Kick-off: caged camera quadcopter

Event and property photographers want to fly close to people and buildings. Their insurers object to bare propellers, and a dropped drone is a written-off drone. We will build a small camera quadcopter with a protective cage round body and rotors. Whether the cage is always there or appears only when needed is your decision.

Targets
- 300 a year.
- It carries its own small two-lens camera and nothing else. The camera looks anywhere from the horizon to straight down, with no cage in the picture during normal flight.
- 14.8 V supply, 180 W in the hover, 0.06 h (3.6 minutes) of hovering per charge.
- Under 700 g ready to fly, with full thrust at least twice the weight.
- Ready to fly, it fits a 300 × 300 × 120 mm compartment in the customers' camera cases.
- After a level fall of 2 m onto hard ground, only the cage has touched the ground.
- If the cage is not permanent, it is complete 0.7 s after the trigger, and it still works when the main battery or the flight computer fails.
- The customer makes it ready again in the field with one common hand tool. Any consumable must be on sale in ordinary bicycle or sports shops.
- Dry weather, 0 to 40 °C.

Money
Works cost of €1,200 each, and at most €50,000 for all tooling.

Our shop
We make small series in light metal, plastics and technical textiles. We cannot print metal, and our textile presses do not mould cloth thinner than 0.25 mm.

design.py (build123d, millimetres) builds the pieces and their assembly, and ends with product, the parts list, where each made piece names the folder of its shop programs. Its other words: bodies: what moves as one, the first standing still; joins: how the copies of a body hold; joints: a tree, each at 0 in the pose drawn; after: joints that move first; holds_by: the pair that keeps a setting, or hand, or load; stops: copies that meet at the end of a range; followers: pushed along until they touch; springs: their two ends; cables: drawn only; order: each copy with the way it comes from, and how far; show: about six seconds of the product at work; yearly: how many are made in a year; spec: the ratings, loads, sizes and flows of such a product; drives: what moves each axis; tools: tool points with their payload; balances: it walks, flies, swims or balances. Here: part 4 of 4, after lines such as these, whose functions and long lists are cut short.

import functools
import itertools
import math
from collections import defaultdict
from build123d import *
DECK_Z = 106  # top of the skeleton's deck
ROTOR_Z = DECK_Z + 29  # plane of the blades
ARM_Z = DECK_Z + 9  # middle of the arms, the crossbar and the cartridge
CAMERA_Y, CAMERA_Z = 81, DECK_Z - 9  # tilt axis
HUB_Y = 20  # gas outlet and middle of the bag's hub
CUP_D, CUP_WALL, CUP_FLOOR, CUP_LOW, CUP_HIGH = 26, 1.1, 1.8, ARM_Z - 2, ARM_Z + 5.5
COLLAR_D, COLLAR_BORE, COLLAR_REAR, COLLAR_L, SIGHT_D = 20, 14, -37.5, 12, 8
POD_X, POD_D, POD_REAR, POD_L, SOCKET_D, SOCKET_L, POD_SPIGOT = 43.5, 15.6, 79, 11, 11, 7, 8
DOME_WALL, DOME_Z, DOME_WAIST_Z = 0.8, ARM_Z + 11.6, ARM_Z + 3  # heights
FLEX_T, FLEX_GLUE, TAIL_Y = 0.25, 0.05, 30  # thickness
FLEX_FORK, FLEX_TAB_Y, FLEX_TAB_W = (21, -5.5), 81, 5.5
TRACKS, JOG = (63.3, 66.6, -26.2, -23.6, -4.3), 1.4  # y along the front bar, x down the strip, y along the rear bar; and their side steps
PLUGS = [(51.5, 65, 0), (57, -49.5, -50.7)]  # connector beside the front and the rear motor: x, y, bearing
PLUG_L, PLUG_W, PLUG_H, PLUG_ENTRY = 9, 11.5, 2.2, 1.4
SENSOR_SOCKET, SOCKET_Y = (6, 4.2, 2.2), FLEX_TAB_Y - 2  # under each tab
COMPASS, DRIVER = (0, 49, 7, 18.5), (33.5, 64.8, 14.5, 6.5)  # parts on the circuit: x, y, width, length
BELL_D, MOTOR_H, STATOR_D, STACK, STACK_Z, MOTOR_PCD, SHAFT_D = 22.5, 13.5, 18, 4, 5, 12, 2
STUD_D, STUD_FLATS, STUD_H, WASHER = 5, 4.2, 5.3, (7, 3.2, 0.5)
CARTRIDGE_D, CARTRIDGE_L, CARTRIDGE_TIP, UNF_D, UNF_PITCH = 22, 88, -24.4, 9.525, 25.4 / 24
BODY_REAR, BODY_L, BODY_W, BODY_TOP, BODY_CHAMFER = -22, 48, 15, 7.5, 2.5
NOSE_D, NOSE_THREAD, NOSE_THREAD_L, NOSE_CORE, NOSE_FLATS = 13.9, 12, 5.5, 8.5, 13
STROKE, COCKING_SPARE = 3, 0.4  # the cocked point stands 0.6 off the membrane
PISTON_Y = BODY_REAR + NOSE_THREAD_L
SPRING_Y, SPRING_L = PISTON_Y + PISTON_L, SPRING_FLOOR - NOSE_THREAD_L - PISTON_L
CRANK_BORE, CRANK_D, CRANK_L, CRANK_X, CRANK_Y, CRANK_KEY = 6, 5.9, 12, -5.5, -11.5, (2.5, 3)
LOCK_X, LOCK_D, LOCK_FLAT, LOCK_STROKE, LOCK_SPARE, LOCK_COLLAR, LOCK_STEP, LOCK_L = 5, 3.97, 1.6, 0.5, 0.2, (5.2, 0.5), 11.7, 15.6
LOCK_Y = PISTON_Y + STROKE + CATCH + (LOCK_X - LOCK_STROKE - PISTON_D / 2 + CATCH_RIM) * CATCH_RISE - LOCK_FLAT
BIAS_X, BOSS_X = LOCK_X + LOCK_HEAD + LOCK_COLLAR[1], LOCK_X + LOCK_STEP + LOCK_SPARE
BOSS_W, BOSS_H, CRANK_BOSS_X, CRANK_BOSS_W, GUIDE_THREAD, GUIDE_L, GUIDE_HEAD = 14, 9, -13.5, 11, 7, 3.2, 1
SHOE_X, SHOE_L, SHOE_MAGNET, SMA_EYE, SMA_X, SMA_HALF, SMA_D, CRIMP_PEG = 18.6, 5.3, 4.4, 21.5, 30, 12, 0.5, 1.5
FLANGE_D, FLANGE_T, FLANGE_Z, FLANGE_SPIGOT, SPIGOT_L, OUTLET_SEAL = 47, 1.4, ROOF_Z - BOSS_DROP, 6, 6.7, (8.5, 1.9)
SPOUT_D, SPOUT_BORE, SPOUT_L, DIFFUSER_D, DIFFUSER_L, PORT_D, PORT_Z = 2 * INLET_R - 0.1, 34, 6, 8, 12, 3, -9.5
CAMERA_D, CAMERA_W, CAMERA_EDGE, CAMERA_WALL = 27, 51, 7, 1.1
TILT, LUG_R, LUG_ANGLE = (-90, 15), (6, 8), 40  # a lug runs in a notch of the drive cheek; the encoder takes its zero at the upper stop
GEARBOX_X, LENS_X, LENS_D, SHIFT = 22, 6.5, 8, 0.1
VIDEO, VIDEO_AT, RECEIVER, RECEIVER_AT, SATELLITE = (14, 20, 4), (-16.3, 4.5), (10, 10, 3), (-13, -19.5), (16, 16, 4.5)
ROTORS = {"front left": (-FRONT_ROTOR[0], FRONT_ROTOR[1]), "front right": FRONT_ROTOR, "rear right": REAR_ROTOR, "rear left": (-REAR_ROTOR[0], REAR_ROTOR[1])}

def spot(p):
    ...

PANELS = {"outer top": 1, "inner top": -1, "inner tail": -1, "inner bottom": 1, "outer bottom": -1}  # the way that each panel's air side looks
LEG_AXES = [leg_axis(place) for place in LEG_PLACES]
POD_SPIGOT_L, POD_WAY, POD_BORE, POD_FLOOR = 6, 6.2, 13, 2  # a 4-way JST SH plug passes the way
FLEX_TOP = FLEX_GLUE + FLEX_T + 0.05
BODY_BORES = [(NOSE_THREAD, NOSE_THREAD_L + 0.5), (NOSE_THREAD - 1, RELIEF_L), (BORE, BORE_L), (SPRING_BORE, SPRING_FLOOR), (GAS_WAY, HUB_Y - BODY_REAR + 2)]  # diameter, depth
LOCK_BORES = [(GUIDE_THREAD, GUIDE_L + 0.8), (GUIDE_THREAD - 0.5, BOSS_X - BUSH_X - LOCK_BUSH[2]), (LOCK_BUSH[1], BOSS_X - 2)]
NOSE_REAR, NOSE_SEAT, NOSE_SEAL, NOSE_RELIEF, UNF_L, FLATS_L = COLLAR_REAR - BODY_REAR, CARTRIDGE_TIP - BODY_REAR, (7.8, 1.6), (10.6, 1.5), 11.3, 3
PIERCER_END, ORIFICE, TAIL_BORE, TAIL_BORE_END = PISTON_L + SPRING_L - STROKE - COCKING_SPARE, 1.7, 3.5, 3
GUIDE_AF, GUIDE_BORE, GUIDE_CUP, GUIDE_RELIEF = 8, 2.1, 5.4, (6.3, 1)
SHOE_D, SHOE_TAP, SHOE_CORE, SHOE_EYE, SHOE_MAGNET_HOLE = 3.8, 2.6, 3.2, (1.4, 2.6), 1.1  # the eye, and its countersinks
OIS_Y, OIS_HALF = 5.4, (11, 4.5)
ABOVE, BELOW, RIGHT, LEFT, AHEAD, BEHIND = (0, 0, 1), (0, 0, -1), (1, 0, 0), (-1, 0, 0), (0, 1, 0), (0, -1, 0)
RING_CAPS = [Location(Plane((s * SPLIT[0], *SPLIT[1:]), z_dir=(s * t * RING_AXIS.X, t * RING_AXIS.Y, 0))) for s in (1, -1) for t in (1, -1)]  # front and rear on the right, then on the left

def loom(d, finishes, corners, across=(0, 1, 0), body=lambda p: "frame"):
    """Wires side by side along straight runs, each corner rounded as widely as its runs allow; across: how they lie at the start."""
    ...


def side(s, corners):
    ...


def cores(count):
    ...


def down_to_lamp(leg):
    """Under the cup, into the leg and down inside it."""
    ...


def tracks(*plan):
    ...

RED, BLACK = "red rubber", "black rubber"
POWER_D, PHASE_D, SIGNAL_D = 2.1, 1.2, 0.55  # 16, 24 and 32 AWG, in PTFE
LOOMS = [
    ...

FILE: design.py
    # Aerials, under the cover
    loom(0.8, [BLACK], [(*RECEIVER_AT, DECK_Z + RECEIVER[2]), (*RECEIVER_AT, 119.5), (RECEIVER_AT[0], RECEIVER_AT[1] + 4, 121.3), (RECEIVER_AT[0], RECEIVER_AT[1] + 29, 121.3)]),
    loom(0.8, [BLACK], [(*VIDEO_AT, DECK_Z + VIDEO[2]), (*VIDEO_AT, 118), (VIDEO_AT[0] - 4, VIDEO_AT[1] + 13, 118)]),
    # The two SMA wires, from crimp to crimp through the shoe
    loom(SMA_D, ["steel"] * 2, [(x, LOCK_Y + y, ARM_Z) for x, y in ((SMA_X - 0.65, 1.1 - SMA_HALF), (SMA_EYE + 0.2, -SHOE_D / 2), (SMA_EYE + 0.2, SHOE_D / 2), (SMA_X - 0.65, SMA_HALF - 1.1))], ABOVE,
         lambda p: "lock" if p.X < SMA_EYE + 2 else "frame"),
    # From the dome to the proximity sensors and the lamps
    *[loom(SIGNAL_D, cores(count), side(s, corners), RIGHT) for s in (1, -1) for count, corners in (
        (4, [(POD_X, SOCKET_Y - SENSOR_SOCKET[1] / 2, DOME_Z - 2), (POD_X, 68, DOME_Z - 2), (POD_X, 68, ARM_Z), (POD_X, POD_REAR + POD_FLOOR, ARM_Z)]),
        (2, [(*PLUGS[0][:2], DOME_Z + FLEX_TOP + PLUG_ENTRY), (*PLUGS[0][:2], CUP_LOW - 3.4), (64, 68, CUP_LOW - 4), *down_to_lamp(1)]),
        (2, [(*PLUGS[1][:2], DOME_Z + FLEX_TOP + PLUG_ENTRY), (*PLUGS[1][:2], CUP_LOW - 3.4), *down_to_lamp(2)]))],
    # Tracks on the flexible circuit: from the tail to the compass, on to the left sensor, and by the lamp driver to the right one
    tracks((0, TAIL_Y + 4), (0, COMPASS[1] - COMPASS[3] / 2)),
    tracks((-1, COMPASS[1] + COMPASS[3] / 2), (-1, TRACKS[1]), (JOG - POD_X, TRACKS[1]), (-POD_X, TRACKS[1] + JOG), (-POD_X, SOCKET_Y - 2)),
    tracks((1, COMPASS[1] + COMPASS[3] / 2), (1, TRACKS[1]), (DRIVER[0] - DRIVER[2] / 2, TRACKS[1])),
    tracks((DRIVER[0] + DRIVER[2] / 2, TRACKS[1]), (POD_X, TRACKS[1]), (POD_X, SOCKET_Y - 2)),
    # From the lamp driver to each connector; these cross the others over a printed insulator
    tracks((DRIVER[0] + DRIVER[2] / 2, TRACKS[0]), (PLUGS[0][0] - PLUG_L / 2, TRACKS[0])),
    tracks((DRIVER[0] - DRIVER[2] / 2, TRACKS[0] + JOG), (-34, TRACKS[0] + JOG), (-34 - JOG, TRACKS[0]), (PLUG_L / 2 - PLUGS[0][0], TRACKS[0])),
    tracks((DRIVER[0] - DRIVER[2] / 2, TRACKS[0] + JOG / 2), (TRACKS[2] - JOG, TRACKS[0] + JOG / 2), (TRACKS[2] - JOG, 57), (TRACKS[2], 57 - JOG), (TRACKS[2], -10), (-43, -31), (-43, -31 - JOG), (-54, -46)),
    tracks((DRIVER[0] - DRIVER[2] / 2, TRACKS[0]), (TRACKS[3] - JOG, TRACKS[0]), (TRACKS[3] - JOG, 58), (TRACKS[3], 58 - JOG), (TRACKS[3], TRACKS[4]), (-6, TRACKS[4]), (JOG - 6, TRACKS[4] - JOG),
           (12, TRACKS[4] - JOG), (12 + JOG, TRACKS[4]), (FLEX_FORK[0], TRACKS[4]), (43.5, -31.5), (43.5, -31.5 - JOG), (54, -46)),
]


def copies(name, count):
    return [f"{name}-{k + 1}" for k in range(count)]


def made(names, material, finish, **more):
    return {name: {"folder": name.lower().replace(" ", "_"), "material": material, "finish": finish, **more} for name in names}


def bought(name, material, finish, grams, **more):
    return {"bought": name, "material": material, "finish": finish, "grams": grams, **more}


def thread(male, d, pitch, start, end):
    return {"male": male, "d": d, "pitch": pitch, "from": list(start), "to": list(end)}


def put(names, way=None, travel=20, **more):
    return {"put": [names] if isinstance(names, str) else names, **({"from": list(way), "travel": travel} if way else {}), **more}


def group(name, *steps):
    return {"group": name, "steps": list(steps)}


MOTOR = "brushless outrunner motor 1804, 2800 rpm/V, 14.8 V, 10 A"
TILT_MOTOR = "micro metal gear motor N20, 6 V, 60 rpm, encoder"
STABILISER = "two-lens camera module with SMA stabiliser actuator, 5 V"
SMA = "SMA wire actuator, two nickel-titanium wires 0.5 x 28, 70 C, crimped, 5 V 55 A pulse"
ORANGE, CLOTH_FINISH = "#f39c12 plastic", "#f09a10 fabric"
PROPELLERS = [f"{hand} propeller-{k}" for k in (1, 2) for hand in ("Clockwise", "Anticlockwise")]
BAG = [f"{name.capitalize()} panel" for name in PANELS]
FOUR = range(1, 5)
SPIN = dict(zip((f"{name} rotor" for name in ROTORS), (-1, 1, -1, 1)))


def flying(turns, **moves):
    return {**{rotor: way * 360 * turns for rotor, way in SPIN.items()}, **{name.replace("_", " "): value for name, value in moves.items()}}


product = {
    "name": "P11 airbag quadcopter",
    "yearly": 300,
    "balances": True,
    "pieces": {
        **made(["Skeleton"], "aluminium A356", "aluminium"),
        **made(["Dome"], "PC", "clear"),
        **made(["Flexible circuit"], "PET", ORANGE, flexible=True),
        **made(["Clockwise propeller", "Anticlockwise propeller"], "PA6-GF30", "#2e2f31 plastic"),
        **made(BAG + ["Bag neck", "Hub tie"], "fabric", CLOTH_FINISH),
        **made(["Ring cap"], "TPU", "#f09a10 plastic"),
        **made(["Chamber lid", "Board housing", "Crank flag"], "PA12", ORANGE),
        **made(["Inflator cover", "Camera front", "Camera back"], "PA12", "#8d9094 plastic"),
        **made(["Battery case"], "PA12", "#2e2f31 plastic"),
        **made(["Lamp lens"], "PC", "#e4e6e8 plastic"),
        **made(["Sensor pod", "Inlet flange"], "aluminium 6061-T6", "aluminium"),
        **made(["Inflator body"], "aluminium 6061-T6", "aluminium", threads=[thread(False, NOSE_THREAD, 1, (0, 0, 0), (0, BODY_BORES[0][1], 0)),
                                                                            thread(False, GUIDE_THREAD, 0.5, *[(BOSS_X - depth, LOCK_Y - BODY_REAR, 0) for depth in (0, LOCK_BORES[0][1])])]),
        **made(["Inflator nose"], "aluminium 6061-T6", "aluminium", threads=[thread(True, NOSE_THREAD, 1, (0, 0, NOSE_RELIEF[1]), (0, 0, NOSE_THREAD_L)),
                                                                            thread(False, UNF_D, UNF_PITCH, (0, 0, NOSE_REAR), (0, 0, NOSE_REAR + UNF_L))]),
        **made(["Drive cheek", "Pivot cheek"], "aluminium 5052-H32", "aluminium"),
        **made(["Piercer", "Lock", "Cocking crank"], "stainless steel 420", "stainless steel"),

        **made(["Lock guide"], "brass C360", "brass", threads=[thread(True, GUIDE_THREAD, 0.5, (0, 0, -GUIDE_RELIEF[1]), (0, 0, -GUIDE_L))]),
        **made(["SMA shoe"], "aluminium 7075-T6", "aluminium", threads=[thread(False, 2, 0.4, (0, 0, 0), (0, 0, SHOE_TAP))]),
        **made(["Camera pivot"], "acetal (POM)", "black plastic"),
        **made(["Drive spring", "Bias spring"], "spring steel", "steel"),
        **made(["Flight board"], "FR4", "green plastic"),
        **made(["Firing board"], "FR4", ORANGE),
        "Motor base": bought(MOTOR, "aluminium", "dark grey paint", 1.4, threads=[thread(False, 2, 0.4, (x, y, 0), (x, y, 2.8)) for x, y in ((6, 0), (0, 6), (-6, 0), (0, -6))]),
        "Motor stator": bought(MOTOR, "steel", "blackened steel", 2.9),
        "Motor windings": bought(MOTOR, "copper", "copper", 2.4),
        "Motor bearing": bought(MOTOR, "steel", "steel", 0.2),
        "Motor bell": bought(MOTOR, "aluminium", "aluminium", 3.9, threads=[thread(False, 3, 0.5, (0, 0, MOTOR_H + STUD_H), (0, 0, MOTOR_H - 1))]),
        "Motor magnets": bought(MOTOR, "steel", "chrome", 2.2),
        "Motor clip": bought(MOTOR, "steel", "blackened steel", 0.03),
        "Tilt motor": bought(TILT_MOTOR, "steel", "steel", 10.5),
        "Tilt shaft": bought(TILT_MOTOR, "steel", "steel", 1.5),
        "Stabiliser base": bought(STABILISER, "FR4", "black plastic", 0.9),
        "Stabiliser stage": bought(STABILISER, "stainless steel", "steel", 0.4),
        "Lens carrier": bought(STABILISER, "PC", "black plastic", 1),
        "Lens glass": bought(STABILISER, "glass", "clear", 0.1),
        "SMA crimps": bought(SMA, "brass", "brass", 0.16),
        "Lock bush": bought("wrapped composite bush 4 x 5.5 x 4", "mild steel strip with sintered bronze and PTFE lining", "tin-plated steel", 0.34),
        "Stop pin": bought("slotted spring pin 2 x 8, ISO 8752", "spring steel", "blackened steel", 0.12),
        "Gas cartridge": bought("CO2 cartridge 16 g, 3/8-24 UNF", "steel", "zinc steel", 60, threads=[thread(True, UNF_D, UNF_PITCH, (0, 0, -3), (0, 0, COLLAR_REAR - CARTRIDGE_TIP))]),
        "Grip band": bought("silicone tube 20 x 22, 11.5 long", "silicone", "grey rubber", 0.9),
        "Battery": bought("lithium-polymer pack 4S 14.8 V 850 mAh 75C, with protection and thermistor", "lithium polymer", "#2e2f31 plastic", 98),
        "Battery socket": bought("XT60 socket, 60 A", "PA6", "black plastic", 3.2),
        "Battery plug": bought("XT60 plug, 60 A", "PA6", "black plastic", 3.4),
        "Roof pad": bought("self-adhesive foam tape 16 x 4, 40 long", "foam", "black rubber", 0.2),
        "End pad": bought("self-adhesive foam tape 16 x 6, 16 long", "foam", "black rubber", 0.1),
        "Speed controller": bought("four-channel brushless speed controller 20 x 20, 14.8 V, 4 x 20 A, with current sensor, brake on stop and two signal sockets", "FR4", "black plastic", 6),
        "Thermal pad": bought("self-adhesive thermal gap pad 14 x 14 x 1.5", "silicone", "grey rubber", 0.7),
        "Video transmitter": bought("5.8 GHz video transmitter module, 5 V 1 W", "FR4", "steel", 2),
        "Radio receiver": bought("2.4 GHz radio receiver module, 5 V", "FR4", "steel", 0.6),
        "Satellite receiver": bought("satellite receiver module 16 x 16 with patch aerial, 5 V", "FR4", "#c9b58f plastic", 2.6),
        "Firing capacitor": bought("flat supercapacitor 2 F 5.5 V, 20 milliohm", "aluminium", "aluminium", 4),
        "Capacitor tape": bought("double-sided polyester tape 17 x 0.2, 23.5 long", "PET", "white plastic", 0.1),
        "Crank sensor": bought("Hall switch module with lead, 3.3 V", "FR4", "black plastic", 0.1),
        "Flag magnet": bought("neodymium disc magnet 2 x 1", "steel", "chrome", 0.024),
        "Lock magnet": bought("neodymium rod magnet 1 x 3", "steel", "chrome", 0.018),
        "Proximity sensor": bought("time-of-flight proximity sensor module, 3.3 V", "FR4", "black plastic", 1),
        "Compass": bought("compass module, 3.3 V", "FR4", "#3a3b3d plastic", 0.2),
        "Compass shield": bought("compass module, 3.3 V", "nickel silver", "steel", 0.1),
        "Lamp driver": bought("four-channel LED driver module, 5 V", "FR4", "#3a3b3d plastic", 0.15),
        "Connector": bought("poke-in wire connector, entry from below, with release", "PA6", "#55575a plastic", 0.3),
        "Sensor socket": bought("wire-to-board connector, 4 poles, 1 mm pitch", "PA6", "black plastic", 0.08),
        "Circuit tail": bought("flat flexible cable, 14 ways, 0.5 pitch", "PET", ORANGE, 0.1, flexible=True),
        "Grommet": bought("vibration grommet for a 4 mm hole", "silicone", "black rubber", 0.06),
        "Grommet sleeve": bought("spacer sleeve for M2, 3 x 4", "brass", "brass", 0.12),
        "Lead bush": bought("cable bush for a 6.2 mm hole", "silicone", "black rubber", 0.05),
        "Neck clamp": bought("ear clamp 37.6 x 5", "stainless steel", "stainless steel", 2.6),
        "Seam tape": bought("TPU-coated nylon seam tape 16 x 0.08, hot-air welded", "fabric", CLOTH_FINISH, 1.5),
        "Strut webs": bought("TPU-coated nylon seam tape 16 x 0.08, four loops", "fabric", CLOTH_FINISH, 0.25),
        "Keeper loops": bought("weldable loop tape 16 wide, four patches", "fabric", CLOTH_FINISH, 0.3),
        "Keeper hooks": bought("weldable hook tape 16 wide, four patches", "fabric", CLOTH_FINISH, 0.3),
        "Upper stitching": bought("bonded nylon sewing thread", "fabric", "white fabric", 0.4),
        "Lower stitching": bought("bonded nylon sewing thread", "fabric", "white fabric", 0.4),
        "Relief valve": bought("weld-in relief and vent valve, 0.5 bar, 8.5 bore", "TPU", "black plastic", 2),
        "Piston seal": {"bought": "ORING 7x1.5"},
        "Cartridge seal": {"bought": "ORING 3x2"},
        "Outlet seal": {"bought": "ORING 6x1.5"},
        "Friction ring": {"bought": "ORING 4x1"},
        "Lamp": {"bought": "LED 3"},
        "Foot": {"bought": "FOOT 8x2"},
        "Ring magnet": {"bought": "MAGNET 8x2"},
        "Tie washer": {"bought": "ISO7089 M2"},
        "Propeller screw": {"bought": "ISO7380 M3x6", "finish": "blackened steel"},
        "Propeller washer": {"bought": "ISO7089 M3", "finish": "blackened steel"},
        "Camera screw": {"bought": "TAPPING 2.2x6.5"},
        **{f"{name} screw": {"bought": f"ISO7045 M2x{length}"} for name, length in
           (("Motor", 4), ("Controller", 4), ("Dome", 4), ("Flange", 4), ("Tie", 4), ("Cheek", 5), ("Inflator", 5), ("Board", 5), ("Cover", 6), ("Case", 8), ("Housing", 10))},
    },
    "bodies": {
        "frame": ["Skeleton-1"],
        **{rotor: [f"Motor bell-{k}", f"Motor magnets-{k}", f"Motor clip-{k}", name, f"Propeller washer-{k}", f"Propeller screw-{k}"] for k, rotor, name in zip(FOUR, SPIN, PROPELLERS)},
        "camera": ["Camera front-1", "Camera back-1", *copies("Camera screw", 2), "Tilt motor-1", "Stabiliser base-1"],
        "stage": ["Stabiliser stage-1"],
        "lenses": ["Lens carrier-1", *copies("Lens glass", 2)],
        "piercer": ["Piercer-1", "Piston seal-1"],
        "lock": ["Lock-1", "SMA shoe-1", "Lock magnet-1"],
        "crank": ["Cocking crank-1", "Friction ring-1", "Crank flag-1", "Flag magnet-1"],
    },
    "joins": [
        *[[f"{a}-{k}", b.format(k), "glue"] for k in FOUR for a, b in (("Lamp lens", "Skeleton-1"), ("Lamp", "Lamp lens-{}"), ("Foot", "Skeleton-1"))],
        *[[f"{a}-{k}", b.format(k), "glue"] for k in (1, 2) for a, b in (("Sensor pod", "Skeleton-1"), ("Proximity sensor", "Sensor pod-{}"), ("Lens glass", "Lens carrier-1"))],
        *[[f"{a}-1", f"{b}-1", "glue"] for a, b in (
            ("Stabiliser base", "Camera front"), ("Tilt shaft", "Drive cheek"), ("Battery socket", "Battery case"), ("Flexible circuit", "Dome"),
            ("Bag neck", "Inlet flange"), ("Chamber lid", "Outer bottom panel"), ("Crank flag", "Cocking crank"), ("Flag magnet", "Crank flag"), ("Lock magnet", "SMA shoe"),
            ("Video transmitter", "Skeleton"), ("Radio receiver", "Skeleton"), ("Satellite receiver", "Board housing"), ("Thermal pad", "Skeleton"),
            ("Roof pad", "Battery case"), ("End pad", "Battery case"), ("Crank sensor", "Skeleton"), ("Capacitor tape", "Firing board"), ("Firing capacitor", "Capacitor tape"))],  # from the radios on by adhesive tape
        *[[copy, "Dome-1", "glue"] for copy in copies("Sensor socket", 2)],
        *[[copy, "Flexible circuit-1", "glue"] for copy in ("Compass-1", "Lamp driver-1", "Circuit tail-1", *copies("Connector", 4))],  # conductive adhesive
        *[[f"Propeller screw-{k}", f"Motor bell-{k}", "glue"] for k in FOUR], ["Inflator nose-1", "Inflator body-1", "glue"], ["Lock guide-1", "Inflator body-1", "glue"], ["SMA shoe-1", "Lock-1", "glue"],
        *[[copy, "Skeleton-1", "press"] for copy in copies("Lead bush", 4)],
        ["Lock bush-1", "Inflator body-1", "press"], ["Stop pin-1", "Inflator body-1", "press"], ["Grip band-1", "Gas cartridge-1", "press"],
        ["SMA crimps-1", "Firing board-1", "solder"], ["Firing capacitor-1", "Firing board-1", "solder"],
        ["Battery-1", "Battery case-1", "snap"],
        ["Battery plug-1", "Battery socket-1", "press"],  # held by its sprung contacts, and pulled by hand
        ["Neck clamp-1", "Bag neck-1", "crimp"],
        ["Relief valve-1", "Outer bottom panel-1", "glue"],  # welded to the cloth's coating
        *[["Seam tape-1", f"{name}-1", "glue"] for name in BAG],  # likewise, as are the webs, the neck's foot and the lips
        ["Strut webs-1", "Outer top panel-1", "glue"], ["Strut webs-1", "Seam tape-1", "glue"], ["Bag neck-1", "Inner bottom panel-1", "glue"],
        *[[f"{BAG[a]}-1", f"{BAG[b]}-1", how] for a, b in ((0, 1), (0, 2), (0, 3), (3, 4)) for how in ("glue", "sew")],
        *[[f"Ring cap-{k}", f"{name}-1", "glue"] for k in FOUR for name in (BAG[0], BAG[2 - k % 2])], *[[f"Hub tie-{k}", "Inner bottom panel-1", "glue"] for k in FOUR],  # welded too
        ["Keeper loops-1", "Inner top panel-1", "glue"], ["Keeper loops-1", "Inner tail panel-1", "glue"], ["Keeper hooks-1", "Outer bottom panel-1", "glue"],
        *[[f"Ring magnet-{k}", f"Ring cap-{k}", "glue"] for k in FOUR], *[[f"Ring magnet-{k}", f"Ring magnet-{k + 1}", "magnet"] for k in (1, 3)],
        ["Upper stitching-1", "Outer top panel-1", "sew"], ["Lower stitching-1", "Inner bottom panel-1", "sew"],
    ],
    "joints": [
        *[{"name": rotor, "type": "hinge", "on": "frame", "moves": rotor, "at": [x, y, ROTOR_Z], "axis": [0, 0, 1]} for rotor, (x, y) in zip(SPIN, ROTORS.values())],
        {"name": "camera tilt", "type": "hinge", "on": "frame", "moves": "camera", "at": [0, CAMERA_Y, CAMERA_Z], "axis": [1, 0, 0], "range": list(TILT)},
        {"name": "stabiliser across", "type": "slide", "on": "camera", "moves": "stage", "at": [0, CAMERA_Y + OIS_Y, CAMERA_Z], "axis": [1, 0, 0], "range": [-SHIFT, SHIFT]},
        {"name": "stabiliser up", "type": "slide", "on": "stage", "moves": "lenses", "at": [0, CAMERA_Y + OIS_Y, CAMERA_Z], "axis": [0, 0, 1], "range": [-SHIFT, SHIFT]},
        {"name": "piercer", "type": "slide", "on": "frame", "moves": "piercer", "at": [0, PISTON_Y, ARM_Z], "axis": [0, 1, 0], "range": [0, STROKE + COCKING_SPARE]},
        {"name": "lock", "type": "slide", "on": "frame", "moves": "lock", "at": [LOCK_X, LOCK_Y, ARM_Z], "axis": [1, 0, 0], "range": [-LOCK_STROKE, LOCK_SPARE], "after": {"cocking crank": 180}},  # its catch is greased with MoS2
        {"name": "cocking crank", "type": "hinge", "on": "frame", "moves": "crank", "at": [CRANK_X, CRANK_Y, ARM_Z], "axis": [1, 0, 0], "range": [0, 180], "holds_by": ["Friction ring-1", "Inflator body-1"]},
    ],
    "followers": [{"joint": "piercer", "between": ["Piercer-1", "Cocking crank-1", "Lock-1"], "toward": -1}],
    "stops": [
        {"joint": "piercer", "at": 0, "between": ["Piercer-1", "Inflator nose-1"]},
        {"joint": "piercer", "at": STROKE + COCKING_SPARE, "between": ["Piercer-1", "Inflator body-1"]},
        {"joint": "lock", "at": LOCK_SPARE, "between": ["Lock-1", "Lock guide-1"]},
        {"joint": "lock", "at": -LOCK_STROKE, "between": ["Lock-1", "Lock bush-1"]},
        *[{"joint": "cocking crank", "at": at, "between": ["Cocking crank-1", "Stop pin-1"]} for at in (0, 180)],
        *[{"joint": "camera tilt", "at": at, "between": ["Camera front-1", "Drive cheek-1"]} for at in TILT],
        *[{"joint": joint, "at": at, "between": pair} for at in (-SHIFT, SHIFT) for joint, pair in
          (("stabiliser across", ["Stabiliser stage-1", "Stabiliser base-1"]), ("stabiliser up", ["Lens carrier-1", "Stabiliser stage-1"]))],
    ],
    "springs": [
        {"copy": "Drive spring-1", "from": ["piercer", [0, SPRING_Y, ARM_Z]], "to": ["frame", [0, SPRING_Y + SPRING_L, ARM_Z]]},
        {"copy": "Bias spring-1", "from": ["lock", [BIAS_X, LOCK_Y, ARM_Z]], "to": ["frame", [BOSS_X, LOCK_Y, ARM_Z]]},
    ],
    "drives": [
        *[{"joint": rotor, "by": [f"Motor stator-{k}", f"Motor magnets-{k}"], "rated": 0.03, "peak": 0.034, "speed": 180000} for k, rotor in zip(FOUR, SPIN)],  # 3.4 N mm an ampere
        {"joint": "camera tilt", "by": ["Tilt shaft-1", "Tilt motor-1"], "rated": 0.045, "peak": 0.14, "speed": 180},  # on 5 V
        {"joint": "stabiliser across", "by": ["Stabiliser base-1", "Stabiliser stage-1"], "rated": 0.1, "peak": 0.2, "speed": 20},
        {"joint": "stabiliser up", "by": ["Stabiliser stage-1", "Lens carrier-1"], "rated": 0.1, "peak": 0.2, "speed": 20},
        {"joint": "lock", "by": ["SMA crimps-1", "SMA shoe-1"], "rated": 84, "peak": 168, "speed": 25},  # at 172 and 345 MPa; it only pulls, the bias spring brings the lock back
    ],
    "tools": [{"on": "Lens carrier-1", "at": [0, CAMERA_Y + CAMERA_D / 2, CAMERA_Z], "payload_kg": 0}],
    # Rails:
    #   14.8 V, 40 A peak: battery, XT60, speed controller; from there three phase wires to each motor (10 A) and the 8-way lead to the flight board (0.6 A, fused there at 1 A).
    #   5 V, 2 A: step-down converter on the flight board, for the tilt motor's bridge (0.35 A stalled), camera, video transmitter, receivers, lamp driver and firing board.
    #   3.3 V, 0.6 A: regulator on the flight board, for processor, inertial sensor, barometer, tilt encoder, compass and proximity sensors.
    #   4.8 V, 53 A pulse: the firing capacitor, charged in 3 minutes through a diode, the arming switch and 22 ohms; switched off, it is emptied through another 22.
    #     The firing board's transistor puts it across the SMA wires (70 mg, 60 milliohm) until the lock's sensor, read in short gaps, sees the lock out; for 0.25 s at most.
    #     New and at 20 C, they need 5.2 J and have 5.5 after 40 ms. At 0 C and the worst friction they need 7.3 J; an aged capacitor (1.6 F, 40 milliohm) that has just braked the rotors still has 8.9 for them.
    #   9 V, 0.6 A for 0.12 s: step-up converter on the firing board. If the battery is lost, it holds up the speed controller from the capacitor while the rotors are braked, and the wires are fired after that.
    #   3.3 V, 1 mA: the firing board's own processor, accelerometer and the sensors of lock and crank, fed by the firing capacitor when the battery fails.
    #     After take-off they fire on the flight board's word, on the loss of its heartbeat, or on free fall.
    #     They say READY only with the lock home, the crank at armed and the capacitor full; without it the rotors do not start, and the lamps and the board's red lamp flash.
    # The circuit tail and the dome's tracks reach the compass, the lamp driver and, through the connectors, the four lamps and the two proximity sensors.
    # At any trigger the firing board itself sends the stop command down its own lead to the speed controller, overriding the flight board, whose four outputs pass 470 ohms.
    #   The controller shorts the windings (0.2 ohm, time constant 40 ms): after 0.12 s, before the bag has filled its bowl, the tips run at 5 m/s.
    # The receiver's disarm signal brakes the rotors too; the battery plug cuts every drive.
    "cables": [wire for wires in LOOMS for wire in wires],
    "order": [
        put("Skeleton-1"),
        *[put([f"Motor {part}-{k}" for part in ("base", "stator", "windings", "bell", "magnets", "clip")] + [f"Motor bearing-{2 * k - n}" for n in (0, 1)], ABOVE) for k in FOUR],
        put(copies("Motor screw", 16), BELOW, 10),
        put(copies("Lead bush", 4), BELOW, 8),
        *[step for k, out in zip(FOUR, (Plane(axis).x_dir for axis in LEG_AXES)) for step in
          (group(f"lamp {k}", put(f"Lamp lens-{k}"), put(f"Lamp-{k}", spot(-out), 8)), put(f"@lamp {k}", spot(out), 14))],
        put(copies("Foot", 4), BELOW, 5),
        put(copies("Sensor pod", 2), AHEAD),
        put(copies("Proximity sensor", 2), AHEAD),
        group("piercer", put("Piercer-1"), put("Piston seal-1", AHEAD, 25)),
        group("crank", put("Cocking crank-1"), put("Friction ring-1", LEFT, 6)),
        group("flag", put("Crank flag-1"), put("Flag magnet-1", BELOW, 3)),
        group("inflator", put("Inflator body-1"), put("Lock bush-1", RIGHT), put("Drive spring-1", BEHIND, 45), put("@piercer", BEHIND, 45), put("Inflator nose-1", BEHIND), put("Cartridge seal-1", BEHIND),
              put("@crank", LEFT, 14), put("Stop pin-1", ABOVE, 14), put("@flag", LEFT, 6),
              put("Lock-1", RIGHT), put("Bias spring-1", RIGHT), put("Lock guide-1", RIGHT), put("SMA shoe-1", RIGHT, 5), put("Lock magnet-1", ABOVE, 5), put("Outlet seal-1", BELOW, 5)),
        put("Radio receiver-1", ABOVE),
        put("Crank sensor-1", ABOVE),
        put("@inflator", path=[[0, COLLAR_L + 0.5, 0], [0, 0, 30]]),
        put(copies("Inflator screw", 2), ABOVE),
        put("Video transmitter-1", ABOVE),
        put("Thermal pad-1", ABOVE),
        put("Speed controller-1", ABOVE),
        put(copies("Controller screw", 4), ABOVE),
        group("firing board", put("Firing board-1"), put("Capacitor tape-1", BELOW, 5), put("Firing capacitor-1", BELOW, 5)),
        put("@firing board", ABOVE),
        put("Board screw-1", ABOVE),
        put("SMA crimps-1", ABOVE, 8),
        group("battery case", put("Battery case-1"), put("Battery socket-1", BEHIND), put("End pad-1", BEHIND, 70), put("Roof pad-1", BEHIND, 70)),
        put("@battery case", BELOW, 40),
        put(copies("Case screw", 4), BELOW, 8),
        group("camera", put("Camera front-1"), put(["Stabiliser base-1", "Stabiliser stage-1", "Lens carrier-1", *copies("Lens glass", 2)], BEHIND), put(["Tilt motor-1", "Tilt shaft-1"], BEHIND),
              put("Camera back-1", BEHIND), put(copies("Camera screw", 2), BEHIND), put("Drive cheek-1", RIGHT, 8), put("Camera pivot-1", LEFT, 10), put("Pivot cheek-1", LEFT, 8)),
        put("@camera", AHEAD, 40),
        put(copies("Cheek screw", 4)[:2], RIGHT, 8),
        put(copies("Cheek screw", 4)[2:], LEFT, 8),
        put("Battery-1", BEHIND, 65),
        put("Battery plug-1", BEHIND, 10),
        put("Inflator cover-1", ABOVE, 25),
        put(copies("Cover screw", 3), ABOVE),
        group("flight board", put("Flight board-1"), put(copies("Grommet", 4), ABOVE, 6), put(copies("Grommet sleeve", 4), ABOVE, 6)),
        put("@flight board", ABOVE),
        group("housing", put("Board housing-1"), put("Satellite receiver-1", BELOW, 15)),
        put("@housing", ABOVE),
        put(copies("Housing screw", 4), ABOVE),
        group("dome", put("Dome-1"), put("Flexible circuit-1", ABOVE), put(["Compass-1", "Compass shield-1"], ABOVE), put("Lamp driver-1", ABOVE), put(copies("Connector", 4), ABOVE),
              put(copies("Sensor socket", 2), BELOW)),
        put("@dome", ABOVE, 30),
        put("Circuit tail-1", in_place="threaded"),  # its lower end is plugged in before the housing goes on
        put(copies("Dome screw", 4), ABOVE),
        put(PROPELLERS, ABOVE),
        put(copies("Propeller washer", 4), ABOVE),
        put(copies("Propeller screw", 4), ABOVE),
        group("cartridge", put("Gas cartridge-1"), put("Grip band-1", BEHIND, 30)),  # the band is moved to every refill
        put("@cartridge", BEHIND, 16),
        # The bag is made up limp: the outer skin is taped at its waist, the inner one gets its neck and is taped at the struts' feet, one goes into the other, and then come webs, lips and stitches.
        group("inner bowl", put("Inner bottom panel-1"), put("Bag neck-1", BELOW, 70), put("Neck clamp-1", ABOVE, 10), put("Inlet flange-1", ABOVE, 16), put(copies("Hub tie", 4), ABOVE, 10)),
        put("@inner bowl", BELOW, 120),
        put(copies("Flange screw", 4), BELOW, 8),
        *[put(copies(name, 4)[k:k + 2], way, 5) for name in ("Tie washer", "Tie screw") for k, way in ((0, RIGHT), (2, LEFT))],
        group("outer bowl", put("Outer bottom panel-1"), put("Relief valve-1", ABOVE, 120), put("Chamber lid-1", BELOW, 10), put("Keeper hooks-1", BELOW, 30)),
        put("@outer bowl", BELOW, 120),
        *[group(f"cap {k}", put(f"Ring cap-{k}"), put(f"Ring magnet-{k}", spot(-Plane(place).z_dir), 5)) for k, place in zip(FOUR, RING_CAPS)],
        group("hoods", put(["Inner top panel-1", "Inner tail panel-1"]), put("Keeper loops-1", BELOW, 10), *[put(f"@cap {k}", ABOVE, 20) for k in FOUR]),
        put("@hoods", ABOVE, 120),
        put("Seam tape-1", in_place="wound"),  # rolled on while every lip is still open
        put("Strut webs-1", in_place="wound"),
        put("Outer top panel-1", ABOVE, 120),
        put("Lower stitching-1", in_place="threaded"),
        put("Upper stitching-1", in_place="threaded"),
    ],
    "show": [
        {"move": {"cocking crank": 180}, "seconds": 0.5},
        {"move": {"lock": -LOCK_STROKE}, "seconds": 0.2},
        {"move": {"cocking crank": 0}, "seconds": 0.4},
        {"move": flying(4, camera_tilt=15), "seconds": 1.4, "steady": True},
        {"light": True, "move": flying(8, camera_tilt=-90, stabiliser_across=SHIFT, stabiliser_up=-SHIFT), "seconds": 1.6, "steady": True},
        {"move": flying(12, camera_tilt=0, stabiliser_across=-SHIFT, stabiliser_up=SHIFT), "seconds": 1.6, "steady": True},
        {"move": flying(13, lock=LOCK_SPARE, stabiliser_across=0, stabiliser_up=0), "seconds": 0.5, "steady": True},
        {"move": {"lock": 0}, "seconds": 0.3},
    ],
    "spec": {
        "grams": 596,
        "volts": 14.8,
        "watts": 180,  # hovering
        "run_hours": 0.06,
        "mates": [["Inflator nose-1", "3/8-24"]],
        "loads": [{"on": f"Motor base-{k}", "newtons": 3.5, "way": [0, 0, 1]} for k in FOUR],  # full thrust
        "flows": [{"of": "CO2", "bar": 57, "in": [0, CARTRIDGE_TIP - 6, ARM_Z], "out": [DIFFUSER_D / 2 - 1, HUB_Y, FLANGE_Z + PORT_Z], "open": {"piercer": 0}, "bore": ORIFICE}],  # fills the bag in 0.4 s
    },
}
